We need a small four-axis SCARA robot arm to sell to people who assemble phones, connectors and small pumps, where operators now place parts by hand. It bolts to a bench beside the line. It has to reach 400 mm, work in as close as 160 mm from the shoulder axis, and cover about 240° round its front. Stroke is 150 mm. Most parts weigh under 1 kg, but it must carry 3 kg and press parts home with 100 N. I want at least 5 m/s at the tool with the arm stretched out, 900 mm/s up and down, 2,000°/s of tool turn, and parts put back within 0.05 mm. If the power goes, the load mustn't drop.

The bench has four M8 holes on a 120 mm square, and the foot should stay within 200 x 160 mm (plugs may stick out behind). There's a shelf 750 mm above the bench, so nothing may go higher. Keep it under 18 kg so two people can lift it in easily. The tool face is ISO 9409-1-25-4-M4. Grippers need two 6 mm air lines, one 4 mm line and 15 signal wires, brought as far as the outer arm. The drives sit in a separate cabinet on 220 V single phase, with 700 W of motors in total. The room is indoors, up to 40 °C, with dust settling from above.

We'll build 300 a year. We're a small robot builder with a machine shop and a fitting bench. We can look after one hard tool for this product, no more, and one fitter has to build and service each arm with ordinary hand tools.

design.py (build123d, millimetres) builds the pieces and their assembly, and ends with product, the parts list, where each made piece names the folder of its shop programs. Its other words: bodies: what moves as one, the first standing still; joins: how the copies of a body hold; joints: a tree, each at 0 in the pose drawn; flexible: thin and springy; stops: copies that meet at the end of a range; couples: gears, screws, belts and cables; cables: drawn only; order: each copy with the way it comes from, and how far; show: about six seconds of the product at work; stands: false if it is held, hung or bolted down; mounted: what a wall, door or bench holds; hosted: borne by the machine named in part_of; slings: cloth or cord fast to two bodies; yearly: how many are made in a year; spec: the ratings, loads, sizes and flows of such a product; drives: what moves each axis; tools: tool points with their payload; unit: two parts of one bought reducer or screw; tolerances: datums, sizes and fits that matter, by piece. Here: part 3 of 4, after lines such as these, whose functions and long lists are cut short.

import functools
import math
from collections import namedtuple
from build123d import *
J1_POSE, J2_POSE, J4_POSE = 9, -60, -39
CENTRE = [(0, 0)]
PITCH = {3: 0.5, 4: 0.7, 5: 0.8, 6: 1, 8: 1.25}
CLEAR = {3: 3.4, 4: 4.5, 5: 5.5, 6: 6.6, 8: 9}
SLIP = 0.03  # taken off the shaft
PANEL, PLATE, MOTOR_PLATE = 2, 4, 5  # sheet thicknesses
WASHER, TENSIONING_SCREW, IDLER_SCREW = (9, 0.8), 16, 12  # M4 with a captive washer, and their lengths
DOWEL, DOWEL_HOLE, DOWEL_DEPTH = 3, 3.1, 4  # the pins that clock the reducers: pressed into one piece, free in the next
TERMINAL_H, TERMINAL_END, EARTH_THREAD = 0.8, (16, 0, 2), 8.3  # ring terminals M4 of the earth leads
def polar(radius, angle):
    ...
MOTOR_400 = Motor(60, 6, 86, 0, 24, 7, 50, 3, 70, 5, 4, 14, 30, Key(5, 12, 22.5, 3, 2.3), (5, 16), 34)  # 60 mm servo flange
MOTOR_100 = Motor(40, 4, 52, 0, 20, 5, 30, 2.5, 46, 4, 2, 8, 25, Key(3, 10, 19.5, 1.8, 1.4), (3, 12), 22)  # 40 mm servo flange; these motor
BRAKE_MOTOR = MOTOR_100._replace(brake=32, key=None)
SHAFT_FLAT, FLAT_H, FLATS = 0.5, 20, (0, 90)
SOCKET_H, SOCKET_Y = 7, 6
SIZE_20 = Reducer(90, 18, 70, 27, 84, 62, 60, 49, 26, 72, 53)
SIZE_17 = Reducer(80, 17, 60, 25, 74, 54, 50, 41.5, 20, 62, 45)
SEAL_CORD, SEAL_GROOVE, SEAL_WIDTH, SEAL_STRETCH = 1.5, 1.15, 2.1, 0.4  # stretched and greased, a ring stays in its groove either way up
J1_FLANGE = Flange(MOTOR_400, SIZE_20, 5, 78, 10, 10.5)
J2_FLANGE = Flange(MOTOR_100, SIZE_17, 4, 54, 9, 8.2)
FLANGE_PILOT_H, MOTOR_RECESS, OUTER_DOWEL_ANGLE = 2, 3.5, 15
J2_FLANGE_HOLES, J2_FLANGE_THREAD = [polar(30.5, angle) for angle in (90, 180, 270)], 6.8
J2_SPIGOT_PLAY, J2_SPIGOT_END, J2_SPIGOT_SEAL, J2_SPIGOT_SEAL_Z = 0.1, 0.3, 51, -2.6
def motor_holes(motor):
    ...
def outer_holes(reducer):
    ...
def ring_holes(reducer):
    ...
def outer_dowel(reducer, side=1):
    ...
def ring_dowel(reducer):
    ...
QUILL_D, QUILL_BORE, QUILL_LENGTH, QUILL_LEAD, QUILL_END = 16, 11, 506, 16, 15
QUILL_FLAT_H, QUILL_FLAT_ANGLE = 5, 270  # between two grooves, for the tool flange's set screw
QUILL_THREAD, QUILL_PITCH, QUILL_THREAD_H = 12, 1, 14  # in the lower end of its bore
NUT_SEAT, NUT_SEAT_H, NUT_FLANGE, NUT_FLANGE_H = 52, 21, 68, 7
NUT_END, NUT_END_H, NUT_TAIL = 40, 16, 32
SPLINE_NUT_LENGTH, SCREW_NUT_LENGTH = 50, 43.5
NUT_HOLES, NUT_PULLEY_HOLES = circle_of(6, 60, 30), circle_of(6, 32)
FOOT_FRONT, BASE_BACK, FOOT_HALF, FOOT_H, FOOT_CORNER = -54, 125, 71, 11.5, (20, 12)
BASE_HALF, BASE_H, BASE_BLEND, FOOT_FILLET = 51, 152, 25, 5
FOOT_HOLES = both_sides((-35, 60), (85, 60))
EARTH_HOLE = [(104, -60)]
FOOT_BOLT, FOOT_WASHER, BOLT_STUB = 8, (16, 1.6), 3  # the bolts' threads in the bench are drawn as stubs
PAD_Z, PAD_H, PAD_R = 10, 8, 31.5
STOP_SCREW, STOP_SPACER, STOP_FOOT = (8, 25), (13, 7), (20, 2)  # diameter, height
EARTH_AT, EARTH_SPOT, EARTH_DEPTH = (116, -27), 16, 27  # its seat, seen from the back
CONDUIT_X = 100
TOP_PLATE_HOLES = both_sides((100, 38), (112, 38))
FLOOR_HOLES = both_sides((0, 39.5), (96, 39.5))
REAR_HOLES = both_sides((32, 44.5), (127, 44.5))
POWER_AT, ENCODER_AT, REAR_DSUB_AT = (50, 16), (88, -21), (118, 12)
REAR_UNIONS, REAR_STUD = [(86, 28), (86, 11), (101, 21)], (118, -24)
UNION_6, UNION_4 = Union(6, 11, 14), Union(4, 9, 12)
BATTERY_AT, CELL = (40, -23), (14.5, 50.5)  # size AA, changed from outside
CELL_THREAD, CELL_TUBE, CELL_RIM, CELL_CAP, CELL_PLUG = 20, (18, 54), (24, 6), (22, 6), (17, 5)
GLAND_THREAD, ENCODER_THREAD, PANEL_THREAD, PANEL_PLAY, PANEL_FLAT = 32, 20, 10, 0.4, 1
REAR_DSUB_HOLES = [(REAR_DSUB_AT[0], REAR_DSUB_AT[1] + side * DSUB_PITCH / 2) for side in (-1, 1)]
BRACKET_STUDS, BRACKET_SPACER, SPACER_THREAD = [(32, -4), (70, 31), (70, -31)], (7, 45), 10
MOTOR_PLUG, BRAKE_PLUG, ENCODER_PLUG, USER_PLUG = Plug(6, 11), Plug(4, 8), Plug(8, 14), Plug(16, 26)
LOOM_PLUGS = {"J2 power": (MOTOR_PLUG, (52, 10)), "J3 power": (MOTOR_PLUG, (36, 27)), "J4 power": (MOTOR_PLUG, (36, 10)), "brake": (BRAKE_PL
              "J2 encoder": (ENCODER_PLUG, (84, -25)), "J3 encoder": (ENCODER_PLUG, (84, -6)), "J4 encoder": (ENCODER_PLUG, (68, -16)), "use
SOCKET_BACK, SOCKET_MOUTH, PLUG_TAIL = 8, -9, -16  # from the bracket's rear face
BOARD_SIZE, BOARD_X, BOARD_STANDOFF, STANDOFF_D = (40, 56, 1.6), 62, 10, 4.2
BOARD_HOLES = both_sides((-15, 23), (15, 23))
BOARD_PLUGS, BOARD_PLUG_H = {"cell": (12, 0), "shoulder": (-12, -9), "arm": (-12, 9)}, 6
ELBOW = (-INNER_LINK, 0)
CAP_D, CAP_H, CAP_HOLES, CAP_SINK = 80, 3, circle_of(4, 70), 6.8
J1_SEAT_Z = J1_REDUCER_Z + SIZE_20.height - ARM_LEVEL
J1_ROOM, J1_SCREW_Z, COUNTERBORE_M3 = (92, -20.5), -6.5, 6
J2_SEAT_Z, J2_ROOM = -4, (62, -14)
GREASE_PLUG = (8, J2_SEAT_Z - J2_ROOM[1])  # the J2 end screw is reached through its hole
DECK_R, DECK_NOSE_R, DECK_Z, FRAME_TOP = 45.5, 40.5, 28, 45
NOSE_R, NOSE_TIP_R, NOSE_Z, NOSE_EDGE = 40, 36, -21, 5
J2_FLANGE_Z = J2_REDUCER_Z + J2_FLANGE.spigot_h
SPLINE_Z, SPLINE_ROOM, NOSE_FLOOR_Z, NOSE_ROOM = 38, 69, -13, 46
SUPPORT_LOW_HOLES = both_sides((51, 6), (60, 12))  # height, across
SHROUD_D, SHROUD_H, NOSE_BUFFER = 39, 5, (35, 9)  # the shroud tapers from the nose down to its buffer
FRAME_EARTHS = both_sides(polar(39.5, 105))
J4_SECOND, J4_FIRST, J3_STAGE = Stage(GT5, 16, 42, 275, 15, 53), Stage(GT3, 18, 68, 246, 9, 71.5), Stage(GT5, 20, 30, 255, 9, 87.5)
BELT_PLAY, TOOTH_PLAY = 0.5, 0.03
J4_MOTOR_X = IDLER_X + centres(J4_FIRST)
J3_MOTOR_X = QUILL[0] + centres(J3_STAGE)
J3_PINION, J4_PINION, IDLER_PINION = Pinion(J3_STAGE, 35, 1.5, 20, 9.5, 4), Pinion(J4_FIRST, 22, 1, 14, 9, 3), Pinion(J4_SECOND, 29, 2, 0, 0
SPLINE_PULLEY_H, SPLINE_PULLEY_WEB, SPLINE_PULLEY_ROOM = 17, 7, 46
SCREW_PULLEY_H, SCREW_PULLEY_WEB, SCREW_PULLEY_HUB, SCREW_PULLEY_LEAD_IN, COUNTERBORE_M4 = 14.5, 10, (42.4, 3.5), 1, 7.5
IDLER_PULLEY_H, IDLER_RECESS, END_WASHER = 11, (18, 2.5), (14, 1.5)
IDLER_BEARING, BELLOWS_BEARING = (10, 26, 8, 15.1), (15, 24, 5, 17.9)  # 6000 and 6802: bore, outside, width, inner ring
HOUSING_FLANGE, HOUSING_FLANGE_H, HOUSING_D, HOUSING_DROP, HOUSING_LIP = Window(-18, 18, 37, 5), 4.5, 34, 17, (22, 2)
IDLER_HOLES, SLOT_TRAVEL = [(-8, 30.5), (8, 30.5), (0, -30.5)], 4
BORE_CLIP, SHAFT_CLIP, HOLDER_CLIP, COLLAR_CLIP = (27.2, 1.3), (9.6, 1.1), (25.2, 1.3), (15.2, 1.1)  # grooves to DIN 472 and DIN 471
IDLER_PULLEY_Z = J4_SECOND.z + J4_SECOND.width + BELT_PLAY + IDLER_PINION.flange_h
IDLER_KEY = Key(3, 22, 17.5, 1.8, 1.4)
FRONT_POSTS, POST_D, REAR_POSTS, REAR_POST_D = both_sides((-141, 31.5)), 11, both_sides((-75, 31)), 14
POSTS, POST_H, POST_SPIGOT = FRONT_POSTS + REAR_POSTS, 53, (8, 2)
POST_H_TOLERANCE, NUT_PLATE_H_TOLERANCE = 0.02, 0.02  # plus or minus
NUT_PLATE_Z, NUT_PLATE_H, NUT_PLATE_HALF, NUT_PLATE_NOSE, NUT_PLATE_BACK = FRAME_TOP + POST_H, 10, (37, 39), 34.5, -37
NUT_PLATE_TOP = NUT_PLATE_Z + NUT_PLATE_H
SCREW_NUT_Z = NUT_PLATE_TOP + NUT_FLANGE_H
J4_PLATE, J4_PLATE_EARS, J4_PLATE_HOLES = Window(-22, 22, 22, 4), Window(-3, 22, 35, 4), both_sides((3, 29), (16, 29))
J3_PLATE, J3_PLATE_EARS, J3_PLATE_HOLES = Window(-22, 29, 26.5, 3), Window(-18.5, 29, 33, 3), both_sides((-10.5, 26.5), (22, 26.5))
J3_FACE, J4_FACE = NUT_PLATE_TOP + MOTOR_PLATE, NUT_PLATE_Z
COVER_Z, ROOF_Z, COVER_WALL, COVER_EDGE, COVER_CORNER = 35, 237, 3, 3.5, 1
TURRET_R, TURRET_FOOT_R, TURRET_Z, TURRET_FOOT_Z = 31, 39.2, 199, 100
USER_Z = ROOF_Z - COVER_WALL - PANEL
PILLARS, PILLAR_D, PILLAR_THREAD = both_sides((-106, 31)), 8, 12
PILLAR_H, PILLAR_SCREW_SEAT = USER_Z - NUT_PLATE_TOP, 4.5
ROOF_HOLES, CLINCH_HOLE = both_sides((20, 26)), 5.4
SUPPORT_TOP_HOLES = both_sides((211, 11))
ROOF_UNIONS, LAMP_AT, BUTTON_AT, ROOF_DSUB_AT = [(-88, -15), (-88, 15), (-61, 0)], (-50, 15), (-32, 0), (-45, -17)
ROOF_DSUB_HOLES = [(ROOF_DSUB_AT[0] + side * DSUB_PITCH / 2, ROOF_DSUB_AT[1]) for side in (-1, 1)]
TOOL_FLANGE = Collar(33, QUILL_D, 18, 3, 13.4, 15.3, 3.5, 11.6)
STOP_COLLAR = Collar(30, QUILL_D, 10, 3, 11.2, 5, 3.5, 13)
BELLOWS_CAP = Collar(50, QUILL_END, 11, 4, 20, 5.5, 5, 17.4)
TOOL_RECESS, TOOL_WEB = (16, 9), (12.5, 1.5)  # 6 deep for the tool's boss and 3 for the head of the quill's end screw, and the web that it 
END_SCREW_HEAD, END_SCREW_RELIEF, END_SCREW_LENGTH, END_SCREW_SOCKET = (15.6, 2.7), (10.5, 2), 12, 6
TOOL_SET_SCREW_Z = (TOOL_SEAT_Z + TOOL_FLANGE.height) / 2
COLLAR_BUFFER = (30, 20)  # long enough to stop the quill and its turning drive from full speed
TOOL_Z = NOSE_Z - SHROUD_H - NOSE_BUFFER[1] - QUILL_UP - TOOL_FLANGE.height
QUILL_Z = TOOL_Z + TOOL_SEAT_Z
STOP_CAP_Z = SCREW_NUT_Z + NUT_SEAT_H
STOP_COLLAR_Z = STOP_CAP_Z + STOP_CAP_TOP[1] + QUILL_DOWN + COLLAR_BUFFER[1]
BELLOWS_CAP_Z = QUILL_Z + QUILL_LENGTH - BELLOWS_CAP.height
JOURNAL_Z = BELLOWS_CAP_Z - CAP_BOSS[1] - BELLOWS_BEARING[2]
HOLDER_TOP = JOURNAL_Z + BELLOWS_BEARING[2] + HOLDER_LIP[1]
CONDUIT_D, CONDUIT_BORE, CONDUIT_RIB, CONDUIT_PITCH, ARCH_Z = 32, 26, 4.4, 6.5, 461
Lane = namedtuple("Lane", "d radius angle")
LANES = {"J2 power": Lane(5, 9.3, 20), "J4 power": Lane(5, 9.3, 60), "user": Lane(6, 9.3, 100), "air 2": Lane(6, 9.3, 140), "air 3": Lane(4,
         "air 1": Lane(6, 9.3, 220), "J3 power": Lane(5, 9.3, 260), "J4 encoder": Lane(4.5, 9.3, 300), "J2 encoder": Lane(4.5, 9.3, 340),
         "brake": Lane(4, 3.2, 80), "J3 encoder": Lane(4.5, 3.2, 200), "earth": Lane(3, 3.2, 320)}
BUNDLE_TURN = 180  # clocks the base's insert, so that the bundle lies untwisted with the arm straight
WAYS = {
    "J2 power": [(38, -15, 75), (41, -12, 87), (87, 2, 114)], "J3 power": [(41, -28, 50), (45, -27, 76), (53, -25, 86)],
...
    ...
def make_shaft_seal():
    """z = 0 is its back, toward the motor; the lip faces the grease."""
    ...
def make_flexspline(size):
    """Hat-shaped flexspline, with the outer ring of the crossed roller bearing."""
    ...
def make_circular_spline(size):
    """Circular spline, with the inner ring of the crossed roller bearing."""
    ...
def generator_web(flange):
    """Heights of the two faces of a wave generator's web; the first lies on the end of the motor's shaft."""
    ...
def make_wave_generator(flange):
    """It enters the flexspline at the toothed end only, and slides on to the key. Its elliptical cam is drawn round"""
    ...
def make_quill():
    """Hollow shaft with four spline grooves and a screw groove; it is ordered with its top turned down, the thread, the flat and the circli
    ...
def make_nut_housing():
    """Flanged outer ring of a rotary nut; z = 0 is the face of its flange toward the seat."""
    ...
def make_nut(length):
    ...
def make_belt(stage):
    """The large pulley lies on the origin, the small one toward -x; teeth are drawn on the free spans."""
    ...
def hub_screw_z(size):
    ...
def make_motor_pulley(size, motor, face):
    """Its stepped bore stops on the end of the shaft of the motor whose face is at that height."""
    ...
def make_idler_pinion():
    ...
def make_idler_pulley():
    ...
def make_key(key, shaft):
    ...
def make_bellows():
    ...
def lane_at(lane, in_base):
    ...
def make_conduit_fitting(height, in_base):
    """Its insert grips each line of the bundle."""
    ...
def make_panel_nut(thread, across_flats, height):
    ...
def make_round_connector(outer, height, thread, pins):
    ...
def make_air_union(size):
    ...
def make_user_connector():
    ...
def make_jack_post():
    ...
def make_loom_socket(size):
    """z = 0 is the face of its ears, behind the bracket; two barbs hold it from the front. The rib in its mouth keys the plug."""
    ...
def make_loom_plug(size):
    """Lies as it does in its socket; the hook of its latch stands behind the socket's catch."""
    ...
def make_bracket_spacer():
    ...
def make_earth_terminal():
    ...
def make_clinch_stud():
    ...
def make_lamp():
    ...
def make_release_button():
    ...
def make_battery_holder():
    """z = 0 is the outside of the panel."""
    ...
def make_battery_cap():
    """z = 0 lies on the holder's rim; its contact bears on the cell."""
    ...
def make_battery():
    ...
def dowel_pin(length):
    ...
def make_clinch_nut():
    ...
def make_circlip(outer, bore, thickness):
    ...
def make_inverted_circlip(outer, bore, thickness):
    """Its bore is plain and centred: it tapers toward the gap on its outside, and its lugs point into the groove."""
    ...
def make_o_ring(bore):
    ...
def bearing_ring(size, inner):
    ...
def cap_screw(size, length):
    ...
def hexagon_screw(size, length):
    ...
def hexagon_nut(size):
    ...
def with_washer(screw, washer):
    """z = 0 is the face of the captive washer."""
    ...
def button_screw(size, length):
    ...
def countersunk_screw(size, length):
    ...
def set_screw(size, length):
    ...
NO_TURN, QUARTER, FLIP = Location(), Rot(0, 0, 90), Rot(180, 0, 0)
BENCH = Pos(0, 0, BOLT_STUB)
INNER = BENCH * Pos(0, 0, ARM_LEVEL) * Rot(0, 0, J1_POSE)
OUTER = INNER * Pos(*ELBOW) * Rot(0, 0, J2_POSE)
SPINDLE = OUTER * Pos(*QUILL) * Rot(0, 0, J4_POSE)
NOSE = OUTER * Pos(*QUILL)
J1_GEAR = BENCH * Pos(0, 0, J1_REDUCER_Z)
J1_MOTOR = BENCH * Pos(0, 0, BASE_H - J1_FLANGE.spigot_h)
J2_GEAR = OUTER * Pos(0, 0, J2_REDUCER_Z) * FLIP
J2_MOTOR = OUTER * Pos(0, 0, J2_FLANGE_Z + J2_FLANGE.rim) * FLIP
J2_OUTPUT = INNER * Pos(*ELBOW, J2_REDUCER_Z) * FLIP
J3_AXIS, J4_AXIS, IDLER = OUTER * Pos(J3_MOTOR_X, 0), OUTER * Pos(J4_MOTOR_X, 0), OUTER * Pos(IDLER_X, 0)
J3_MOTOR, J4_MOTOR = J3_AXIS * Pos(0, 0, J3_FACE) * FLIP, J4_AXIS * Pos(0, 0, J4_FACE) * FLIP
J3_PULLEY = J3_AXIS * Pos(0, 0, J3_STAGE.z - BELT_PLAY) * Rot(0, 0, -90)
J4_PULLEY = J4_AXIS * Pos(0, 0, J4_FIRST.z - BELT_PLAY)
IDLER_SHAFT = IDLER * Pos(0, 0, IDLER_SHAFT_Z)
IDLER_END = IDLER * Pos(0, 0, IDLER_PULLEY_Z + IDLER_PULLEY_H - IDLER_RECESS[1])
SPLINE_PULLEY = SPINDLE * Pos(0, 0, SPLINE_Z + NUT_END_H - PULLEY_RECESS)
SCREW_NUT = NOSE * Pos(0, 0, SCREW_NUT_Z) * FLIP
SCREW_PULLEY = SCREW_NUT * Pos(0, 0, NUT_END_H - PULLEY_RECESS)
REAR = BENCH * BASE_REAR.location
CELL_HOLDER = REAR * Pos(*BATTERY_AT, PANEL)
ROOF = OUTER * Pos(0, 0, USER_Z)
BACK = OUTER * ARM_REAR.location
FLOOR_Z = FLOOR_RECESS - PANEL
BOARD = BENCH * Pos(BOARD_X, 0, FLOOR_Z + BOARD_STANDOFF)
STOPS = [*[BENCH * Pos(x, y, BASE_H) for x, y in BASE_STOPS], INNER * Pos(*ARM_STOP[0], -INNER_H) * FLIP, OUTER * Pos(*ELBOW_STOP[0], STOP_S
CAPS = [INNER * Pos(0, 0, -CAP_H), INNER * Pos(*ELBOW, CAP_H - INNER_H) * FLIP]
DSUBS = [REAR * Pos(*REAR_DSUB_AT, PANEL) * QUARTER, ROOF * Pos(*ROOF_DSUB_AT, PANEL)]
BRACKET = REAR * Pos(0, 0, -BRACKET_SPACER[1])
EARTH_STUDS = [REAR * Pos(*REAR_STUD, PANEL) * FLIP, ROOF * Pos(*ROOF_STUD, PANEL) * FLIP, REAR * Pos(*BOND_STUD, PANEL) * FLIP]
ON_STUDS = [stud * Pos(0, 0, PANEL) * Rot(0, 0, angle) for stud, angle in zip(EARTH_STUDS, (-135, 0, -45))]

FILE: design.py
ON_CASTINGS = [REAR * Pos(*EARTH_AT, -EARTH_DEPTH) * Rot(0, 0, 180), *[OUTER * Pos(x, y, FRAME_TOP) for x, y in FRAME_EARTHS]]


def each(place, points, z, piece, turn=NO_TURN):
    return [place * Pos(x, y, z) * turn * piece for x, y in points]


def on_bracket(size, make):
    """The sockets or the plugs of one size."""
    return each(BRACKET, [at for its_size, at in LOOM_PLUGS.values() if its_size == size], 0, make(size))


def on_flats(place, z, shaft, size, length, angles=FLATS):
    """Set screws whose tips bear on the flats of a shaft."""
    return [place * Rot(0, 0, a) * Pos(shaft / 2 - SHAFT_FLAT + length, 0, z) * Rot(0, 90, 0) * set_screw(size, length) for a in angles]


def across_slit(z, size):
    return SPINDLE * Pos(size.offset, size.seat, z + size.level) * Rot(-90, 0, 0)


if __name__ == "__main__":
    stator, rotor, encoder, motor_key = make_stator(MOTOR_100), make_rotor(MOTOR_100), make_encoder(MOTOR_100), make_key(MOTOR_100.key, MOTOR_100.shaft)
    spacer, buffer, cap, nut_housing = make_stop_spacer(), make_j1_stop_buffer(), make_joint_cap(), make_nut_housing()
    dowel, tensioning_screw = dowel_pin(2 * DOWEL_DEPTH), with_washer(cap_screw(4, TENSIONING_SCREW), WASHER)
    dsub, union_6, union_4, clinch_nut = make_user_connector(), make_air_union(UNION_6), make_air_union(UNION_4), make_clinch_nut()
    nut_6, nut_4 = (make_panel_nut(size.thread, size.flats, 3) for size in (UNION_6, UNION_4))
    jack_post, small_nut, terminal, stud = make_jack_post(), hexagon_nut(3), make_earth_terminal(), make_clinch_stud()
    lock_nut, panel_nut, sunk_screw = make_panel_nut(GLAND_THREAD, 36, 6), make_panel_nut(PANEL_THREAD, 12, 3), countersunk_screw(3, 8)
    inner_ring, outer_ring = bearing_ring(IDLER_BEARING, True), bearing_ring(IDLER_BEARING, False)
    seal_z = SEAL_GROOVE / 2
    assembly = Compound(children=[
        BENCH * make_base(),  # Base-1
        *each(BENCH, FOOT_HOLES, PAD_Z, with_washer(cap_screw(FOOT_BOLT, FOOT_WASHER[1] + PAD_Z + BOLT_STUB), FOOT_WASHER)),  # Foot bolt
        *each(BENCH, EARTH_HOLE, PAD_Z, cap_screw(5, 8)),  # Earth screw
        BENCH * Pos(0, 0, BASE_H - PLATE) * make_base_top_plate(),  # Base top plate-1
        *each(BENCH, TOP_PLATE_HOLES, BASE_H, button_screw(4, 10)),  # Plate screw
        BENCH * Pos(0, 0, FLOOR_Z) * make_floor_plate(),  # Floor plate-1
        *each(BENCH, FLOOR_HOLES, FLOOR_Z, button_screw(3, 8), FLIP),  # Floor screw
        *each(BOARD, BOARD_HOLES, -BOARD_STANDOFF, bush(STANDOFF_D, 3, BOARD_STANDOFF)),  # Board standoff
        BOARD * make_battery_board(),  # Battery board-1
        *each(BOARD, BOARD_HOLES, BOARD_SIZE[2], button_screw(3, 8)),  # Small screw
        REAR * make_connector_plate(),  # Connector plate-1
        *each(REAR, REAR_HOLES, PANEL, button_screw(4, 8)),  # Connector plate screw
        REAR * Pos(*POWER_AT, PANEL) * make_round_connector(42, 22, GLAND_THREAD, 18),  # Power connector-1
        REAR * Pos(*POWER_AT) * lock_nut,  # Lock nut-1
        REAR * Pos(*ENCODER_AT, PANEL) * make_round_connector(28, 16, ENCODER_THREAD, 12),  # Encoder connector-1
        REAR * Pos(*ENCODER_AT) * make_panel_nut(ENCODER_THREAD, 24, 5),  # Encoder connector nut-1
        *each(REAR, REAR_UNIONS[:2], PANEL, union_6),  # Air union 6
        *each(REAR, REAR_UNIONS[2:], PANEL, union_4),  # Air union 4
        *each(REAR, REAR_UNIONS[:2], 0, nut_6),  # Union nut 6
        *each(REAR, REAR_UNIONS[2:], 0, nut_4),  # Union nut 4
        DSUBS[0] * dsub,  # User connector-1
        *each(REAR, REAR_DSUB_HOLES, PANEL + 1, jack_post),  # Jack post
        *each(REAR, REAR_DSUB_HOLES, 0, small_nut, FLIP),  # Small nut
        CELL_HOLDER * make_battery_holder(),  # Battery holder-1
        REAR * Pos(*BATTERY_AT) * make_panel_nut(CELL_THREAD, 24, 4),  # Battery holder nut-1
        CELL_HOLDER * Pos(0, 0, -CELL[1]) * make_battery(),  # Battery-1
        CELL_HOLDER * Pos(0, 0, CELL_RIM[1]) * make_battery_cap(),  # Battery cap-1
        BENCH * Pos(CONDUIT_X, 0, BASE_H) * make_conduit_fitting(BASE_FITTING_H, True),  # Base conduit fitting-1
        BENCH * Pos(CONDUIT_X, 0, BASE_H - PLATE) * QUARTER * lock_nut,  # Lock nut-2
        *each(REAR, BRACKET_STUDS, PANEL, stud, FLIP),  # Bracket stud
        *each(REAR, BRACKET_STUDS, 0, make_bracket_spacer()),  # Bracket spacer
        BRACKET * Pos(0, 0, -PANEL) * make_plug_bracket(),  # Plug bracket-1
        *each(BRACKET, BRACKET_STUDS, -PANEL, button_screw(4, 8), FLIP),  # Bracket screw
        *on_bracket(MOTOR_PLUG, make_loom_socket),  # Motor socket
        *on_bracket(MOTOR_PLUG, make_loom_plug),  # Motor plug
        *on_bracket(BRAKE_PLUG, make_loom_socket),  # Brake socket
        *on_bracket(BRAKE_PLUG, make_loom_plug),  # Brake plug
        *on_bracket(ENCODER_PLUG, make_loom_socket),  # Encoder socket
        *on_bracket(ENCODER_PLUG, make_loom_plug),  # Encoder plug
        *on_bracket(USER_PLUG, make_loom_socket),  # User socket
        *on_bracket(USER_PLUG, make_loom_plug),  # User plug
        *[place * stud for place in EARTH_STUDS],  # Earth stud
        *[place * terminal for place in ON_STUDS + ON_CASTINGS],  # Earth terminal

        *[place * Pos(0, 0, TERMINAL_H) * hexagon_nut(4) for place in ON_STUDS],  # Earth nut
        *[place * Pos(0, 0, TERMINAL_H) * cap_screw(4, 8) for place in ON_CASTINGS],  # Bonding screw

        J1_GEAR * make_j1_motor_flange(),  # J1 motor flange-1
        J1_MOTOR * Pos(0, 0, MOTOR_RECESS) * make_shaft_seal(),  # J1 shaft seal-1
        *each(J1_GEAR, outer_dowel(SIZE_20), -J1_FLANGE.rim / 2 - 6, dowel_pin(12)),  # Long dowel
        J1_MOTOR * make_stator(MOTOR_400),  # J1 stator-1
        J1_MOTOR * make_rotor(MOTOR_400),  # J1 rotor-1
        J1_MOTOR * make_encoder(MOTOR_400),  # J1 encoder-1
        *each(J1_MOTOR, motor_holes(MOTOR_400), -MOTOR_400.ear, cap_screw(5, 16), FLIP),  # J1 motor screw
        J1_GEAR * make_wave_generator(J1_FLANGE),  # J1 wave generator-1
        J1_GEAR * Pos(0, 0, generator_web(J1_FLANGE)[1]) * cap_screw(*MOTOR_400.end_screw),  # J1 end screw-1
        J1_MOTOR * make_key(MOTOR_400.key, MOTOR_400.shaft),  # J1 key-1
        J1_GEAR * Pos(0, 0, seal_z) * make_o_ring(SIZE_20.outer_seal),  # J1 flange O-ring-1
        J1_GEAR * make_flexspline(SIZE_20),  # J1 flexspline-1
        *each(J1_GEAR, outer_holes(SIZE_20), SIZE_20.outer_h, cap_screw(3, 30)),  # Reducer screw
        J1_GEAR * Rot(0, 0, J1_POSE) * make_circular_spline(SIZE_20),  # J1 circular spline-1
        J1_GEAR * Pos(0, 0, SIZE_20.height - seal_z) * make_o_ring(SIZE_20.ring_seal),  # J1 output O-ring-1
        *[place * spacer for place in STOPS],  # Stop spacer
        *[place * Pos(0, 0, STOP_SPACER[1]) * cap_screw(*STOP_SCREW) for place in STOPS],  # Stop screw
        *[place * Pos(0, 0, STOP_FOOT[1]) * buffer for place in STOPS[:3]],  # J1 stop buffer
        STOPS[3] * Pos(0, 0, STOP_FOOT[1]) * make_j2_stop_buffer(),  # J2 stop buffer-1

        INNER * make_inner_arm(),  # Inner arm-1
        *each(INNER, ring_holes(SIZE_20), J1_SCREW_Z, cap_screw(3, 20)),  # Output screw
        *each(INNER * Pos(*ELBOW), ring_holes(SIZE_17), J2_ROOM[1], cap_screw(3, 20), FLIP),  # Output screw
        *each(INNER, ring_dowel(SIZE_20), J1_SEAT_Z - DOWEL_DEPTH, dowel),  # Dowel
        *each(INNER * Pos(*ELBOW), ring_dowel(SIZE_17), J2_SEAT_Z - DOWEL_DEPTH, dowel),  # Dowel
        INNER * Pos(*ELBOW, J2_ROOM[1]) * FLIP * cap_screw(*GREASE_PLUG),  # Grease plug-1
        *[place * cap for place in CAPS],  # Joint cap
        *[screw for place in CAPS for screw in each(place, CAP_HOLES, CAP_H - 0.04, sunk_screw)],  # Joint cap screw
        J2_OUTPUT * make_circular_spline(SIZE_17),  # J2 circular spline-1
        J2_OUTPUT * Pos(0, 0, SIZE_17.height - seal_z) * make_o_ring(SIZE_17.ring_seal),  # J2 output O-ring-1

        OUTER * make_outer_arm_frame(),  # Outer arm frame-1
        J2_GEAR * make_j2_motor_flange(),  # J2 motor flange-1
        J2_GEAR * Pos(0, 0, J2_SPIGOT_SEAL_Z) * make_o_ring(J2_SPIGOT_SEAL),  # J2 motor O-ring-1
        *each(OUTER, J2_FLANGE_HOLES, J2_FLANGE_Z + J2_FLANGE.rim, cap_screw(3, 10)),  # J2 flange screw
        J2_MOTOR * Rot(0, 0, -90) * stator,  # Stator-1
        J2_MOTOR * rotor,  # Rotor-1
        J2_MOTOR * Rot(0, 0, -90) * encoder,  # Encoder-1
        *each(J2_MOTOR, motor_holes(MOTOR_100), -MOTOR_100.ear, cap_screw(4, 12), FLIP),  # J2 motor screw
        J2_GEAR * make_wave_generator(J2_FLANGE),  # J2 wave generator-1
        J2_GEAR * Pos(0, 0, generator_web(J2_FLANGE)[1]) * cap_screw(*MOTOR_100.end_screw),  # J2 end screw-1
        J2_MOTOR * motor_key,  # Motor key-1
        J2_GEAR * Pos(0, 0, seal_z) * make_o_ring(SIZE_17.outer_seal),  # J2 flange O-ring-1
        J2_GEAR * make_flexspline(SIZE_17),  # J2 flexspline-1
        *each(J2_GEAR, outer_holes(SIZE_17), SIZE_17.outer_h, cap_screw(3, 25)),  # J2 reducer screw
        *each(J2_GEAR, outer_dowel(SIZE_17), -DOWEL_DEPTH, dowel),  # Dowel
        NOSE * Pos(0, 0, NOSE_Z) * make_nut_shroud(),  # Nut shroud-1
        NOSE * Pos(0, 0, NOSE_Z - SHROUD_H - NOSE_BUFFER[1]) * make_nose_buffer(),  # Nose buffer-1

        NOSE * Pos(0, 0, SPLINE_Z) * nut_housing,  # Nut bearing-1
        SPINDLE * Pos(0, 0, SPLINE_Z) * make_nut(SPLINE_NUT_LENGTH),  # Spline nut-1
        *each(NOSE, NUT_HOLES, SPLINE_Z + NUT_FLANGE_H, cap_screw(4, 16)),  # Nut screw
        SPLINE_PULLEY * make_spline_nut_pulley(),  # Spline nut pulley-1
        *each(SPLINE_PULLEY, NUT_PULLEY_HOLES, SPLINE_PULLEY_WEB, cap_screw(4, 12)),  # Drive screw
        IDLER * Pos(0, 0, FRAME_TOP) * make_idler_housing(),  # Idler housing-1
        *[IDLER_SHAFT * Pos(0, 0, -k * IDLER_BEARING[2]) * outer_ring for k in (1, 2)],  # Idler bearing outer ring
        *[IDLER_SHAFT * Pos(0, 0, -k * IDLER_BEARING[2]) * inner_ring for k in (1, 2)],  # Idler bearing inner ring
        IDLER_SHAFT * Pos(0, 0, -2 * IDLER_BEARING[2]) * make_circlip(BORE_CLIP[0], 22.5, 1.2),  # Bore circlip-1
        IDLER_SHAFT * Pos(0, 0, -2 * IDLER_BEARING[2]) * make_circlip(13.6, SHAFT_CLIP[0], 1),  # Shaft circlip-1
        IDLER_SHAFT * make_idler_shaft(),  # Idler shaft-1
        IDLER_SHAFT * make_key(IDLER_KEY, IDLER_BEARING[0]),  # Idler key-1
        IDLER * Pos(0, 0, J4_SECOND.z - BELT_PLAY) * make_idler_pinion(),  # Idler pinion-1
        IDLER * Pos(0, 0, IDLER_PULLEY_Z) * make_idler_pulley(),  # Idler pulley-1
        IDLER_END * bush(END_WASHER[0], CLEAR[4], END_WASHER[1]),  # End washer-1
        IDLER_END * Pos(0, 0, END_WASHER[1]) * button_screw(4, 12),  # Idler end screw-1
        *each(IDLER, IDLER_HOLES, FRAME_TOP + HOUSING_FLANGE_H, with_washer(hexagon_screw(4, IDLER_SCREW), WASHER)),  # Idler screw
        NOSE * Pos(0, 0, J4_SECOND.z) * Rot(0, 0, 180) * make_belt(J4_SECOND),  # J4 second belt-1
        IDLER * Pos(0, 0, J4_FIRST.z) * Rot(0, 0, 180) * make_belt(J4_FIRST),  # J4 first belt-1

        *each(OUTER, FRONT_POSTS, FRAME_TOP, make_post()),  # Post
        *each(OUTER, REAR_POSTS, FRAME_TOP, make_rear_post()),  # Rear post
        OUTER * Pos(0, 0, NUT_PLATE_Z) * make_screw_nut_plate(),  # Screw nut plate-1
        *each(OUTER, POSTS, NUT_PLATE_TOP, cap_screw(5, 75)),  # Post screw
        *each(OUTER, PILLARS, NUT_PLATE_TOP, make_pillar()),  # Pillar
        *each(OUTER, PILLARS, NUT_PLATE_Z + PILLAR_SCREW_SEAT, cap_screw(4, 12), FLIP),  # Pillar screw
        J4_AXIS * Pos(0, 0, J4_FACE - MOTOR_PLATE) * make_j4_motor_plate(),  # J4 motor plate-1
        J4_MOTOR * stator,  # Stator-2
        J4_MOTOR * rotor,  # Rotor-2
        J4_MOTOR * encoder,  # Encoder-2
        *each(J4_MOTOR, motor_holes(MOTOR_100), -MOTOR_100.ear, cap_screw(4, 10), FLIP),  # Motor screw
        J4_MOTOR * motor_key,  # Motor key-2
        J4_PULLEY * make_motor_pulley(J4_PINION, MOTOR_100, J4_FACE),  # J4 motor pulley-1
        J4_PULLEY * Pos(0, 0, -J4_PINION.flange_h) * FLIP * cap_screw(J4_PINION.screw, 10),  # J4 end screw-1
        *each(J4_AXIS, J4_PLATE_HOLES, NUT_PLATE_TOP, tensioning_screw),  # Tensioning screw

        SCREW_NUT * nut_housing,  # Nut bearing-2
        SCREW_NUT * make_nut(SCREW_NUT_LENGTH),  # Screw nut-1
        *each(NOSE, NUT_HOLES, SCREW_NUT_Z, cap_screw(4, 16)),  # Nut screw
        NOSE * Pos(0, 0, STOP_CAP_Z) * make_stop_cap(),  # Stop cap-1
        SCREW_PULLEY * make_screw_nut_pulley(),  # Screw nut pulley-1
        *each(SCREW_PULLEY, NUT_PULLEY_HOLES, SCREW_PULLEY_WEB, cap_screw(4, 16)),  # Nut screw
        J3_AXIS * Pos(0, 0, NUT_PLATE_TOP) * make_j3_motor_plate(),  # J3 motor plate-1
        J3_MOTOR * make_stator(BRAKE_MOTOR),  # J3 stator-1
        J3_MOTOR * make_rotor(BRAKE_MOTOR),  # J3 rotor-1
        J3_MOTOR * make_brake(BRAKE_MOTOR),  # J3 brake-1
        J3_MOTOR * make_encoder(BRAKE_MOTOR),  # J3 encoder-1
        *each(J3_MOTOR, motor_holes(MOTOR_100), -MOTOR_100.ear, cap_screw(4, 10), FLIP),  # Motor screw
        J3_PULLEY * make_motor_pulley(J3_PINION, BRAKE_MOTOR, J3_FACE),  # J3 motor pulley-1
        *on_flats(J3_PULLEY, hub_screw_z(J3_PINION), MOTOR_100.shaft, 4, 6),  # Set screw
        *each(J3_AXIS, J3_PLATE_HOLES, J3_FACE, tensioning_screw),  # Tensioning screw
        NOSE * Pos(0, 0, J3_STAGE.z) * Rot(0, 0, 180) * make_belt(J3_STAGE),  # J3 belt-1

        ROOF * make_user_plate(),  # User plate-1
        *each(ROOF, ROOF_HOLES, 0, clinch_nut, FLIP),  # Clinch nut
        *each(BACK, SUPPORT_TOP_HOLES, -PANEL, clinch_nut, FLIP),  # Clinch nut
        BACK * make_user_plate_support(),  # User plate support-1
        *each(BACK, SUPPORT_LOW_HOLES + SUPPORT_TOP_HOLES, PLATE, button_screw(4, 10)),  # Plate screw
        ROOF * Pos(0, 0, PANEL) * make_conduit_fitting(ROOF_FITTING_H, False),  # Roof conduit fitting-1
        ROOF * QUARTER * lock_nut,  # Lock nut-3
        *each(ROOF, ROOF_UNIONS[:2], PANEL, union_6),  # Air union 6
        *each(ROOF, ROOF_UNIONS[2:], PANEL, union_4),  # Air union 4
        ROOF * Pos(*LAMP_AT, PANEL) * make_lamp(),  # Lamp-1
        ROOF * Pos(*BUTTON_AT, PANEL) * make_release_button(),  # Brake release button-1
        *each(ROOF, ROOF_UNIONS[:2], 0, nut_6),  # Union nut 6
        *each(ROOF, ROOF_UNIONS[2:], 0, nut_4),  # Union nut 4
        *each(ROOF, [LAMP_AT, BUTTON_AT], 0, panel_nut),  # Panel nut
        DSUBS[1] * dsub,  # User connector-2
        *each(ROOF, ROOF_DSUB_HOLES, PANEL + 1, jack_post, QUARTER),  # Jack post
        *each(ROOF, ROOF_DSUB_HOLES, 0, small_nut, FLIP * QUARTER),  # Small nut
        OUTER * make_arm_cover(),  # Arm cover-1
        *each(OUTER, PILLARS + ROOF_HOLES, ROOF_Z, button_screw(4, 10)),  # Cover screw
        *[OUTER * plane.location * button_screw(4, 10) for plane in skirt_planes()],  # Cover screw

        SPINDLE * Pos(0, 0, QUILL_Z) * make_quill(),  # Quill-1
        SPINDLE * Pos(0, 0, TOOL_Z) * make_tool_flange(),  # Tool flange-1
        across_slit(TOOL_Z, TOOL_FLANGE) * cap_screw(3, 10),  # Tool flange screw-1
        *on_flats(SPINDLE, TOOL_Z + TOOL_SET_SCREW_Z, QUILL_D, 4, 6, [QUILL_FLAT_ANGLE]),  # Set screw
        SPINDLE * Pos(0, 0, TOOL_Z + TOOL_RECESS[1]) * make_quill_end_screw(),  # Quill end screw-1
        SPINDLE * Pos(0, 0, STOP_COLLAR_Z - COLLAR_BUFFER[1]) * make_collar_buffer(),  # Collar buffer-1
        SPINDLE * Pos(0, 0, STOP_COLLAR_Z) * make_stop_collar(),  # Stop collar-1
        across_slit(STOP_COLLAR_Z, STOP_COLLAR) * cap_screw(3, 10),  # Stop collar screw-1
        SPINDLE * Pos(0, 0, STOP_COLLAR_Z + STOP_COLLAR.height + 1) * make_circlip(19.6, COLLAR_CLIP[0], 1),  # Quill circlip-1
        SPINDLE * Pos(0, 0, BELLOWS_CAP_Z) * make_bellows_cap(),  # Bellows cap-1
        across_slit(BELLOWS_CAP_Z, BELLOWS_CAP) * cap_screw(4, 16),  # Bellows cap screw-1
        NOSE * Pos(0, 0, JOURNAL_Z) * bearing_ring(BELLOWS_BEARING, True),  # Bellows bearing inner ring-1
        NOSE * Pos(0, 0, JOURNAL_Z) * bearing_ring(BELLOWS_BEARING, False),  # Bellows bearing outer ring-1
        NOSE * Pos(0, 0, HOLDER_TOP) * make_bellows_holder(),  # Bellows holder-1
        NOSE * Pos(0, 0, JOURNAL_Z) * make_inverted_circlip(HOLDER_CLIP[0], 20, 1.2),  # Holder circlip-1
        NOSE * Pos(0, 0, TURRET_Z) * make_bellows(),  # Bellows-1
    ])


# ================================================================ harness
def point(body, place, at, way):
    """A point of a cable, given in the coordinates of place."""
    spot = (place * Pos(*at)).position
    heading = ((place * Pos(*at) * Pos(*way)).position - spot).normalized()
    return [body, [round(v, 2) for v in spot], [round(v, 3) for v in heading]]


UP, DOWN, AHEAD, BEHIND = (0, 0, 1), (0, 0, -1), (-1, 0, 0), (1, 0, 0)
ELBOW_AT = OUTER.position
ARCH_R = math.hypot(ELBOW_AT.X - CONDUIT_X, ELBOW_AT.Y) / 2
ARCH_TURN = math.degrees(math.atan2(-ELBOW_AT.Y, CONDUIT_X - ELBOW_AT.X))
ARCH = BENCH * Pos((CONDUIT_X + ELBOW_AT.X) / 2, ELBOW_AT.Y / 2, ARCH_Z) * Rot(0, 0, ARCH_TURN)
INLET = BENCH * Pos(CONDUIT_X, 0, 0)
ARCH_BEND = (52, 67, 82)  # the conduit gives most between these angles of its arch, over the shoulder's axis


def on_arch(angle, out=0, across=0, heading=None):
    """A point of the arch; the part behind the shoulder's axis goes with the base, the rest with the inner arm."""
    place = ARCH * Rot(0, -angle, 0)
    return point("base" if angle < ARCH_BEND[1] else "inner arm", place, (ARCH_R + out, across, 0), heading or UP)


def over_arch(lane):
    """A line's way from the top of the upright to the roof, its place in the bundle turning on the way."""
    start, end = BUNDLE_TURN - lane.angle - ARCH_TURN, 180 - (lane.angle + J1_POSE + J2_POSE - ARCH_TURN)
    return [on_arch(angle, *polar(lane.radius, start + (end - start) * angle / 180)) for angle in (0, ARCH_BEND[0], ARCH_BEND[2], 130)]


def conduit():
    return [point("base", INLET, (0, 0, BASE_H + FITTING_SEAT), UP), *over_arch(Lane(0, 0, 0)), on_arch(180),
            point("inner arm", OUTER, (0, 0, USER_Z + PANEL + FITTING_SEAT), DOWN)]


def conduit_rib():
    """The rib that winds round the conduit, by quarter turns."""
    radius, step, upright = (CONDUIT_D - CONDUIT_RIB) / 2, CONDUIT_PITCH / 4, ARCH_Z - BASE_H - BASE_FITTING_H
    points = []
    for k in range(int((upright + math.pi * ARCH_R) / step)):
        run, (out, across), heading = k * step - upright, polar(radius, 90 * k), (*polar(radius, 90 * k + 90), CONDUIT_PITCH / math.tau)
        points.append(on_arch(math.degrees(run / ARCH_R), out, across, heading) if run > 0 else point("base", ARCH, (ARCH_R + out, across, run), heading))
    return points


def in_conduit(lane):
    """From under the base's fitting to under the roof's."""
    low, high, roof = lane_at(lane, True), lane_at(lane, False), USER_Z + PANEL
    return [point("base", INLET, (*low, BASE_H - FITTING_THREAD_H - 1), UP), *over_arch(lane),
            point("outer arm", OUTER, (*high, roof + ROOF_FITTING_H), DOWN), point("outer arm", OUTER, (*high, roof - FITTING_THREAD_H - 1), DOWN)]


def from_rear(at, depth=14):
    """Leaves a connector of the base's back toward the front."""
    return in_base(((BASE_BACK + PANEL - depth, -at[1], at[0]), AHEAD))


def at_bracket(name, z, heading=AHEAD, aside=0):
    """The back of a socket, or the tail of its plug."""
    u, v = LOOM_PLUGS[name][1]
    return in_base(((BASE_BACK - BRACKET_SPACER[1] + z, aside - v, u), heading))


def at_board(name, heading):
    """Into or out of a plug of the battery board."""
    x, y = BOARD_PLUGS[name]
    return in_base(*[((BOARD_X + x, y, BOARD_TOP + z), heading) for z in (0, BOARD_PLUG_H)[::heading[2]]])


def laid(name, first, last):
    """Joins two runs of a lead through its points in the base; at each it follows the circle through that point and its neighbours."""
    spots = [Vector(first[-1][1]), *[BENCH.position + at for at in WAYS.get(name, [])], Vector(last[0][1])]
    middle = [point("base", NO_TURN, b, (b - a) / (b - a).length**2 + (c - b) / (c - b).length**2) for a, b, c in zip(spots, spots[1:], spots[2:])]
    return first + middle + last


def in_arm(*points):
    return [point("outer arm", OUTER, at, way) for at, way in points]


def in_base(*points):
    return [point("base", BENCH, at, way) for at, way in points]


def pin(centre, angle, radius):
    return tuple(c + v for c, v in zip(centre, polar(radius, angle)))


def socket(motor_place, motor, lead, way=(SOCKET_H / 2, 0, 0)):
    """Where a cable meets a motor's socket, in the coordinates of motor_place's parent."""
    return tuple((motor_place * Pos(motor_socket(motor, lead) + way)).position)


def to_motor(name, turned, at):
    """Comes down at the elbow and, having turned forward, runs into a socket of the J3 or J4 motor."""
    return in_arm(((*lane_at(LANES[name], False), turned[2] + 22), DOWN), (turned, AHEAD), (at, AHEAD))


def to_j2_motor(lead, by):
    return in_arm((by, DOWN), (socket(Pos(0, 0, J2_FLANGE_Z + J2_FLANGE.rim) * FLIP * Rot(0, 0, -90), MOTOR_100, lead, (0, 0, -6)), DOWN))


def up_into(name, low, at, depth=14):
    """Hangs in a loop through its lowest point and rises into a fitting of the roof."""
    x, y = lane_at(LANES[name], False)
    return in_arm((low, (at[0] - x, at[1] - y, 0)), ((*at, USER_Z + PANEL - depth), UP))


def terminal_end(body, place, way=AHEAD):
    return [point(body, place, TERMINAL_END, way)]


def cable(diameter, finish, *runs):
    through = [p for run in runs for p in run]
    return {"d": diameter, "finish": finish, "through": [p for k, p in enumerate(through) if not k or math.dist(p[1], through[k - 1][1]) > 0.5]}


def through_conduit(name, finish, above, below=None):
    """A line of the loom; it starts at its plug, unless its start is given."""
    return cable(LANES[name].d, finish, laid(name, below or at_bracket(name, PLUG_TAIL), in_conduit(LANES[name])), above)


def tail(name, diameter, finish, start):
    """The single cores from a connector of the plate to a socket of the bracket, drawn as one"""
    return cable(diameter, finish, laid(f"{name} tail", start, at_bracket(name, SOCKET_BACK)))


def battery_link(name, first, second, aside):
    """Carries the battery pair on from one encoder's socket to the next."""
    return cable(2, "red rubber", laid(name, at_bracket(first, SOCKET_BACK, BEHIND, aside), at_bracket(second, SOCKET_BACK, AHEAD, aside)))


POWER, SIGNAL, EARTH, AIR = "orange rubber", "green rubber", "yellow rubber", "blue plastic"
UNDER_ROOF = USER_Z + PANEL - 14
J1_POWER, J1_ENCODER, J1_BATTERY = (socket(Pos(0, 0, BASE_H - J1_FLANGE.spigot_h), MOTOR_400, lead, side)
                                    for lead, side in (("power", (0, 0, -6)), ("encoder", (0, 5, 0)), ("encoder", (SOCKET_H / 2, -3, -4))))
J3_POWER, J3_BRAKE, J3_ENCODER = (socket(Pos(J3_MOTOR_X, 0, J3_FACE) * FLIP, BRAKE_MOTOR, lead) for lead in ("power", "brake", "encoder"))
J4_POWER, J4_ENCODER = (socket(Pos(J4_MOTOR_X, 0, J4_FACE) * FLIP, MOTOR_100, lead) for lead in ("power", "encoder"))
CELL_LEAD = (BASE_BACK + PANEL - CELL_TUBE[1], -BATTERY_AT[1], BATTERY_AT[0])
BOARD_TOP = FLOOR_Z + BOARD_STANDOFF + BOARD_SIZE[2]


def copies(name, first, last=None):
    return [f"{name}-{k}" for k in range(first, (last or first) + 1)]


def made(folder, material, finish):
    return {"folder": folder, "material": material, "finish": finish}


def unit(name, finish, grams, *threads):
    return {"bought": name, "finish": finish, "grams": grams, **({"threads": [t for group in threads for t in group]} if threads else {})}


def threads(points, size, z0, z1, male=False, pitch=None):
    return [{"male": male, "d": size, "pitch": pitch or PITCH[size], "from": [x, y, z0], "to": [x, y, z1]} for x, y in points]


def radial_threads(size, z, r0, r1):
    return [{"male": False, "d": size, "pitch": PITCH[size], "from": [x * r1, y * r1, z], "to": [x * r0, y * r0, z]} for x, y in ((1, 0), (0, 1))]


def pulley(profile, teeth, details, grams, *tapped_holes):
    return unit(f"toothed pulley {profile.pitch}GT, {teeth} teeth, {details}", "aluminium", grams, *tapped_holes)


def motor_pulley(size, fixing, grams, *tapped_holes):
    return pulley(size.stage.profile, size.stage.small, f"flanged, stepped bore {MOTOR_100.shaft} H7 with {fixing}", grams, *tapped_holes)


def parallel_key(key, grams):
    return unit(f"parallel key DIN 6885 A {key.width} x {key.width} x {key.length}", STEEL, grams)


def close_height(at, height, tolerance, *registers):
    """Holds a piece's upper face to the face that it stands on."""
    return {"datums": [[*at, 0], *registers], "features": [{"at": [*at, height], "place": tolerance}]}


def post_height(diameter):
    return close_height(((diameter + POST_SPIGOT[0]) / 4, 0), POST_H, POST_H_TOLERANCE, [(POST_SPIGOT[0] - SLIP) / 2, 0, -POST_SPIGOT[1] / 2])


def hinge(name, on, moves, place, **more):
    return {"name": name, "type": "hinge", "on": on, "moves": moves, "at": list(place.position), "axis": [0, 0, 1], **more}


def way(place, direction):
    return point("", place, (0, 0, 0), direction)[2]


def put(names, direction=None, travel=40):
    names = [names] if isinstance(names, str) else names
    return {"put": names, "from": list(direction), "travel": travel} if direction else {"put": names}


def put_aside_first(name, step, travel):
    """Comes down beside its place, and moves in by the reverse of step."""
    return {"put": [name], "path": [[round(v, 2) for v in step], [0, 0, travel]]}


def looped(belt):
    return {"put": [belt], "in_place": "wound"}  # an endless belt is hooked over its small pulley's flange and slid onto the large one, which has none


def set_screws(name, first, place, angles=FLATS):
    return [put(f"{name}-{first + k}", way(place, direction), 20) for k, direction in enumerate((*polar(1, angle), 0) for angle in angles)]


def motor(number):
    return [f"Stator-{number}", f"Rotor-{number}", f"Encoder-{number}"]


ALUMINIUM, CAST, SHEET_ALUMINIUM = "aluminium 6061-T6", "aluminium A356", "aluminium 5052-H32"  # the foundry also heat treats the castings to T6
TURNING_STEEL, SHAFT_STEEL, MILD_STEEL, SHEET = "free-cutting steel 11SMnPb30", "steel C45", "mild steel S235", "steel DC01"
WHITE, STEEL, BLACK = "#ecebe9 paint", "steel", "black plastic"

SERVO_400 = "AC servo motor 60 mm frame 220 V 400 W 1.27 N m with 17-bit absolute encoder, oil seal, keyway and tapped shaft end"
SERVO_100 = "AC servo motor 40 mm frame 220 V 100 W 0.32 N m with 17-bit absolute encoder, oil seal, keyway and tapped shaft end"
SERVO_BRAKE = "AC servo motor 40 mm frame 220 V 100 W 0.32 N m with 17-bit absolute encoder and spring-applied holding brake 24 V 6 W 0.32 N m"
REDUCER_20 = "strain wave reducer size 20, 50:1, with crossed roller bearing and lip seal"
REDUCER_17 = "strain wave reducer size 17, 50:1, with crossed roller bearing and lip seal"
BALL_SCREW = "ball screw spline 16 mm, lead 16, with two rotary nuts in angular contact bearings"
FITTING_STUD, PANEL_STUD = threads(CENTRE, GLAND_THREAD, 0, -FITTING_THREAD_H, True, 1.5), threads(CENTRE, PANEL_THREAD, 0, -14, True, 0.75)
ARM_BACK = way(OUTER, BEHIND)
LOOM_KINDS = {"Motor": MOTOR_PLUG, "Brake": BRAKE_PLUG, "Encoder": ENCODER_PLUG, "User": USER_PLUG}
SOCKETS, PLUGS = ([copy for name, size in LOOM_KINDS.items() for copy in copies(f"{name} {half}", 1, [its for its, _ in LOOM_PLUGS.values()].count(size))]
                  for half in ("socket", "plug"))

product = {
    "name": "Four-axis SCARA robot arm, 400 mm reach, 3 kg",
    "yearly": 300,
    "pieces": {
        "Base": made("base", CAST, WHITE),
        "Base top plate": made("base_top_plate", SHEET_ALUMINIUM, WHITE),
        "Connector plate": made("connector_plate", SHEET, WHITE),
        "Plug bracket": made("plug_bracket", SHEET, "zinc steel"),
        "Floor plate": made("floor_plate", SHEET, "zinc steel"),
        "Battery board": made("battery_board", "FR4", "green"),
        "J1 motor flange": made("j1_motor_flange", ALUMINIUM, "aluminium"),
        "J2 motor flange": made("j2_motor_flange", ALUMINIUM, "aluminium"),
        "Stop spacer": made("stop_spacer", TURNING_STEEL, "zinc steel"),
        "J1 stop buffer": made("j1_stop_buffer", "TPU", "light grey plastic"),
        "J2 stop buffer": made("j2_stop_buffer", "TPU", "dark grey plastic"),
        "Nose buffer": made("nose_buffer", "TPU", "light grey plastic"),
        "Collar buffer": made("collar_buffer", "TPU", "light grey plastic"),
        "Inner arm": made("inner_arm", ALUMINIUM, WHITE),
        "Joint cap": made("joint_cap", SHEET_ALUMINIUM, WHITE),
        "Outer arm frame": made("outer_arm_frame", CAST, WHITE),
        "Nut shroud": made("nut_shroud", ALUMINIUM, "aluminium"),
        "Spline nut pulley": made("spline_nut_pulley", ALUMINIUM, "aluminium"),
        "Screw nut pulley": made("screw_nut_pulley", ALUMINIUM, "aluminium"),
        "Idler housing": made("idler_housing", ALUMINIUM, "aluminium"),
        "Idler shaft": made("idler_shaft", SHAFT_STEEL, "blackened steel"),
        "Post": made("post", ALUMINIUM, "aluminium"),
        "Rear post": made("rear_post", ALUMINIUM, "aluminium"),
        "Screw nut plate": made("screw_nut_plate", ALUMINIUM, "aluminium"),
        "Pillar": made("pillar", TURNING_STEEL, "zinc steel"),
        "J4 motor plate": made("j4_motor_plate", SHEET_ALUMINIUM, "aluminium"),
        "J3 motor plate": made("j3_motor_plate", SHEET_ALUMINIUM, "aluminium"),
        "User plate": made("user_plate", SHEET, WHITE),
        "User plate support": made("user_plate_support", MILD_STEEL, "#c9c9c9 paint"),
        "Arm cover": made("arm_cover", "ABS", "#ecebe9 plastic"),
        "Tool flange": made("tool_flange", SHAFT_STEEL, "nickel"),
        "Quill end screw": {**made("quill_end_screw", SHAFT_STEEL, "blackened steel"),
                            "threads": threads(CENTRE, QUILL_THREAD, END_SCREW_RELIEF[1], END_SCREW_LENGTH, True, QUILL_PITCH)},
        "Stop cap": made("stop_cap", ALUMINIUM, "aluminium"),
        "Stop collar": made("stop_collar", SHAFT_STEEL, "nickel"),
        "Bellows cap": made("bellows_cap", ALUMINIUM, "aluminium"),
        "Bellows holder": made("bellows_holder", ALUMINIUM, "aluminium"),

        "J1 stator": unit(SERVO_400, "black paint", 900),
        "J1 rotor": unit(SERVO_400, STEEL, 320, threads(CENTRE, MOTOR_400.end_screw[0], *end_thread(MOTOR_400))),
        "J1 encoder": unit(SERVO_400, BLACK, 80),
        "Stator": unit(SERVO_100, "black paint", 340),
        "Rotor": unit(SERVO_100, STEEL, 100, threads(CENTRE, MOTOR_100.end_screw[0], *end_thread(MOTOR_100))),
        "Encoder": unit(SERVO_100, BLACK, 50),
        "J3 stator": unit(SERVO_BRAKE, "black paint", 340),
        "J3 rotor": unit(SERVO_BRAKE, STEEL, 120),
        "J3 brake": unit(SERVO_BRAKE, "black paint", 190),
        "J3 encoder": unit(SERVO_BRAKE, BLACK, 50),
        "J1 flexspline": unit(REDUCER_20, STEEL, 330),
        "J1 circular spline": unit(REDUCER_20, STEEL, 360, threads(ring_holes(SIZE_20), 3, SIZE_20.height, SIZE_20.height - 12)),
        "J1 wave generator": unit(REDUCER_20, STEEL, 130),
        "J2 flexspline": unit(REDUCER_17, STEEL, 240),
        "J2 circular spline": unit(REDUCER_17, STEEL, 240, threads(ring_holes(SIZE_17), 3, SIZE_17.height, SIZE_17.height - 12)),
        "J2 wave generator": unit(REDUCER_17, STEEL, 90),
        "Quill": unit(BALL_SCREW, STEEL, 400, threads(CENTRE, QUILL_THREAD, 0, QUILL_THREAD_H, False, QUILL_PITCH)),
        "Nut bearing": unit(BALL_SCREW, STEEL, 220),
        "Spline nut": unit(BALL_SCREW, STEEL, 340, threads(NUT_PULLEY_HOLES, 4, NUT_END_H, NUT_END_H - 9)),
        "Screw nut": unit(BALL_SCREW, STEEL, 310, threads(NUT_PULLEY_HOLES, 4, NUT_END_H, NUT_END_H - 9)),
        "J3 motor pulley": motor_pulley(J3_PINION, "two set screws", 30,
                                        radial_threads(J3_PINION.screw, hub_screw_z(J3_PINION), BRAKE_MOTOR.shaft / 2, J3_PINION.hub / 2)),
        "J4 motor pulley": motor_pulley(J4_PINION, "keyway", 8),
        "Idler pinion": pulley(J4_SECOND.profile, J4_SECOND.small, "flanged, bore 10 H7 with keyway", 22),
        "Idler pulley": pulley(J4_FIRST.profile, J4_FIRST.large, "bore 10 H7 with keyway", 90),
        "Idler key": parallel_key(IDLER_KEY, 1.5),
        "J1 key": parallel_key(MOTOR_400.key, 2.1),
        "Motor key": parallel_key(MOTOR_100.key, 0.7),
        "Grease plug": unit("socket head sealing screw M8 x 10 with O-ring", "zinc steel", 11, threads(CENTRE, GREASE_PLUG[0], 0, -GREASE_PLUG[1], True)),
        "End washer": unit("shaft end washer 4.5 x 14 x 1.5", "blackened steel", 1.6),
        "J1 shaft seal": {**unit("shaft seal DIN 3760 A 14 x 24 x 7", "black rubber", 4), "material": "rubber NBR"},
        **{name: {**unit(f"toothed belt {stage.profile.pitch}GT, {stage.profile.pitch} mm pitch, {stage.length} long, {stage.width} wide, glass cord", "black rubber", 10),
                  "material": "rubber CR"}
           for name, stage in (("J4 second belt", J4_SECOND), ("J4 first belt", J4_FIRST), ("J3 belt", J3_STAGE))},
        "Bellows": {**unit("round bellows of coated fabric, 51 x 90 to 260, with a clamp band on each cuff", "black rubber", 40), "material": "fabric"},
        "Base conduit fitting": unit("conduit fitting M32 x 1.5 with multi-hole insert", BLACK, 30, FITTING_STUD),
        # The inserts are slit, so that no plug has to pass them. The roof's fitting swivels with J2; it is drawn as one piece
        "Roof conduit fitting": unit("swivel conduit fitting M32 x 1.5 with multi-hole insert", BLACK, 40, FITTING_STUD),
        "Lock nut": unit("lock nut M32 x 1.5", "nickel", 14, threads(CENTRE, GLAND_THREAD, 0, -6, False, 1.5)),
        "Power connector": unit("round connector M32, 24 pins, 400 V 10 A, keyed", BLACK, 90, threads(CENTRE, GLAND_THREAD, 0, -14, True, 1.5)),
        "Encoder connector": unit("round connector M20, 16 pins, 60 V 2 A, keyed", "nickel", 45, threads(CENTRE, ENCODER_THREAD, 0, -14, True, 1.5)),
        "Encoder connector nut": unit("lock nut M20 x 1.5", "nickel", 8, threads(CENTRE, ENCODER_THREAD, 0, -5, False, 1.5)),
        **{f"Air union {size.tube}": unit(f"push-in bulkhead union for {size.tube} mm tube", "nickel", 10, threads(CENTRE, size.thread, 0, -14, True, 0.75))
           for size in (UNION_6, UNION_4)},
        **{f"Union nut {size.tube}": unit(f"panel nut M{size.thread} x 0.75", "nickel", 1.5, threads(CENTRE, size.thread, 0, -3, False, 0.75)) for size in (UNION_6, UNION_4)},
        "Lamp": unit("LED dome lamp 24 V 0.5 W", "#d8141c plastic", 6, PANEL_STUD),
        "Brake release button": unit("push button 24 V 2 A", "#8c1430 plastic", 6, PANEL_STUD),
        "Panel nut": unit("panel nut M10 x 0.75", "nickel", 1.5, threads(CENTRE, PANEL_THREAD, 0, -3, False, 0.75)),
        "User connector": unit("D-sub socket, 15 pins, 3 A", "nickel", 9),
        **{f"{name} {half}": {**unit(f"keyed latching wire-to-wire {kind}, 3 mm pitch, {size.ways} ways, 600 V 5 A", BLACK, size.ways / 4), "material": "PA6"}
           for name, size in LOOM_KINDS.items() for half, kind in (("socket", "socket with panel ears"), ("plug", "plug"))},
        "Bracket spacer": unit("hexagon spacer M4 x 45, tapped at both ends", "zinc steel", 13, threads(CENTRE, 4, 0, -SPACER_THREAD),
                               threads(CENTRE, 4, -BRACKET_SPACER[1], SPACER_THREAD - BRACKET_SPACER[1])),
        "Jack post": unit("hexagon jack post M3 x 6, tapped 4-40 UNC", "nickel", 0.9, threads(CENTRE, 3, 0, -6, True)),
        "Earth terminal": unit("serrated ring terminal M4 for 1.5 mm2", "tin", 0.7),
        "Battery holder": unit("panel-mount AA cell holder M20 x 1 with lead and plug", BLACK, 12, threads(CENTRE, CELL_THREAD, 0, -14, True, 1),
                               threads(CENTRE, CELL_PLUG[0], CELL_RIM[1], CELL_RIM[1] - CELL_PLUG[1] - 1, False, 1)),
        "Battery cap": unit("screw cap of the cell holder, with spring contact", BLACK, 4, threads(CENTRE, CELL_PLUG[0], 0, -CELL_PLUG[1], True, 1)),
        "Battery holder nut": unit("panel nut M20 x 1", "nickel", 6, threads(CENTRE, CELL_THREAD, 0, -4, False, 1)),
        "Battery": unit("lithium cell ER14505, AA, 3.6 V 2.4 Ah", "purple plastic", 18),
        **{name: unit(f"{head} head screw M4 with captive washer, {length} long", "blackened steel", 2.5, threads(CENTRE, 4, 0, WASHER[1] - length, True))
           for name, head, length in (("Tensioning screw", "socket", TENSIONING_SCREW), ("Idler screw", "hexagon", IDLER_SCREW))},
        "Bore circlip": {**unit("circlip DIN 472 26 x 1.2", "blackened steel", 1.5), "flexible": True},
        "Shaft circlip": {**unit("circlip DIN 471 10 x 1", "blackened steel", 0.4), "flexible": True},
        "Quill circlip": {**unit("circlip DIN 471 16 x 1", "blackened steel", 0.7), "flexible": True},
        "Holder circlip": {**unit("inverted circlip JV 24 x 1.2 for a DIN 472 groove", "blackened steel", 1.3), "flexible": True},
        **{f"{name} O-ring": {"bought": f"ORING {bore}x{SEAL_CORD}", "material": "rubber NBR"} for name, bore in {
            "J1 flange": SIZE_20.outer_seal, "J1 output": SIZE_20.ring_seal, "J2 motor": J2_SPIGOT_SEAL, "J2 flange": SIZE_17.outer_seal, "J2 output": SIZE_17.ring_seal}.items()},
        "Foot bolt": {**unit(f"socket head bolt M{FOOT_BOLT}, class 8.8, with plain washer ISO 7089, its length to suit the bench", "zinc steel", 15), "hosted": True},
        **{name: {"bought": size, "finish": "zinc steel"} for name, size in {
            "Earth screw": "ISO4762 M5x8", "Plate screw": "ISO7380 M4x10", "Cover screw": "ISO7380 M4x10", "Connector plate screw": "ISO7380 M4x8",
            "Floor screw": "ISO7380 M3x8", "Small screw": "ISO7380 M3x8", "Tool flange screw": "ISO4762 M3x10", "Bellows cap screw": "ISO4762 M4x16",
            "Small nut": "ISO4032 M3", "Bonding screw": "ISO4762 M4x8", "Earth stud": "STUD M4x8", "Earth nut": "ISO4032 M4",
            "Bracket stud": "STUD M4x8", "Bracket screw": "ISO7380 M4x8"}.items()},
        # Cap screws in the drives and stops are class 12.9. They and the set screws go in with medium thread lock; none comes near the ABS cover.
        **{name: {"bought": size} for name, size in {
            "Idler bearing outer ring": "BEARING 6000", "Idler bearing inner ring": "BEARING 6000",
            "Bellows bearing outer ring": "BEARING 6802", "Bellows bearing inner ring": "BEARING 6802",
            "Board standoff": "STANDOFF M3x10", "Clinch nut": "CLINCH M4",
            "Joint cap screw": "ISO10642 M3x8", "J1 motor screw": "ISO4762 M5x16", "J2 motor screw": "ISO4762 M4x12", "Motor screw": "ISO4762 M4x10",
            "Reducer screw": "ISO4762 M3x30", "J2 reducer screw": "ISO4762 M3x25", "J2 flange screw": "ISO4762 M3x10", "Output screw": "ISO4762 M3x20",
            "J1 end screw": "ISO4762 M5x16", "J2 end screw": "ISO4762 M3x12", "Idler end screw": "ISO7380 M4x12", "Stop screw": "ISO4762 M8x25",
            "Nut screw": "ISO4762 M4x16", "Drive screw": "ISO4762 M4x12", "Pillar screw": "ISO4762 M4x12",
            "Post screw": "ISO4762 M5x75", "Set screw": "ISO4026 M4x6", "J4 end screw": "ISO4762 M3x10",
            "Stop collar screw": "ISO4762 M3x10", "Dowel": "ISO2338 3x8", "Long dowel": "ISO2338 3x12"}.items()},
    },
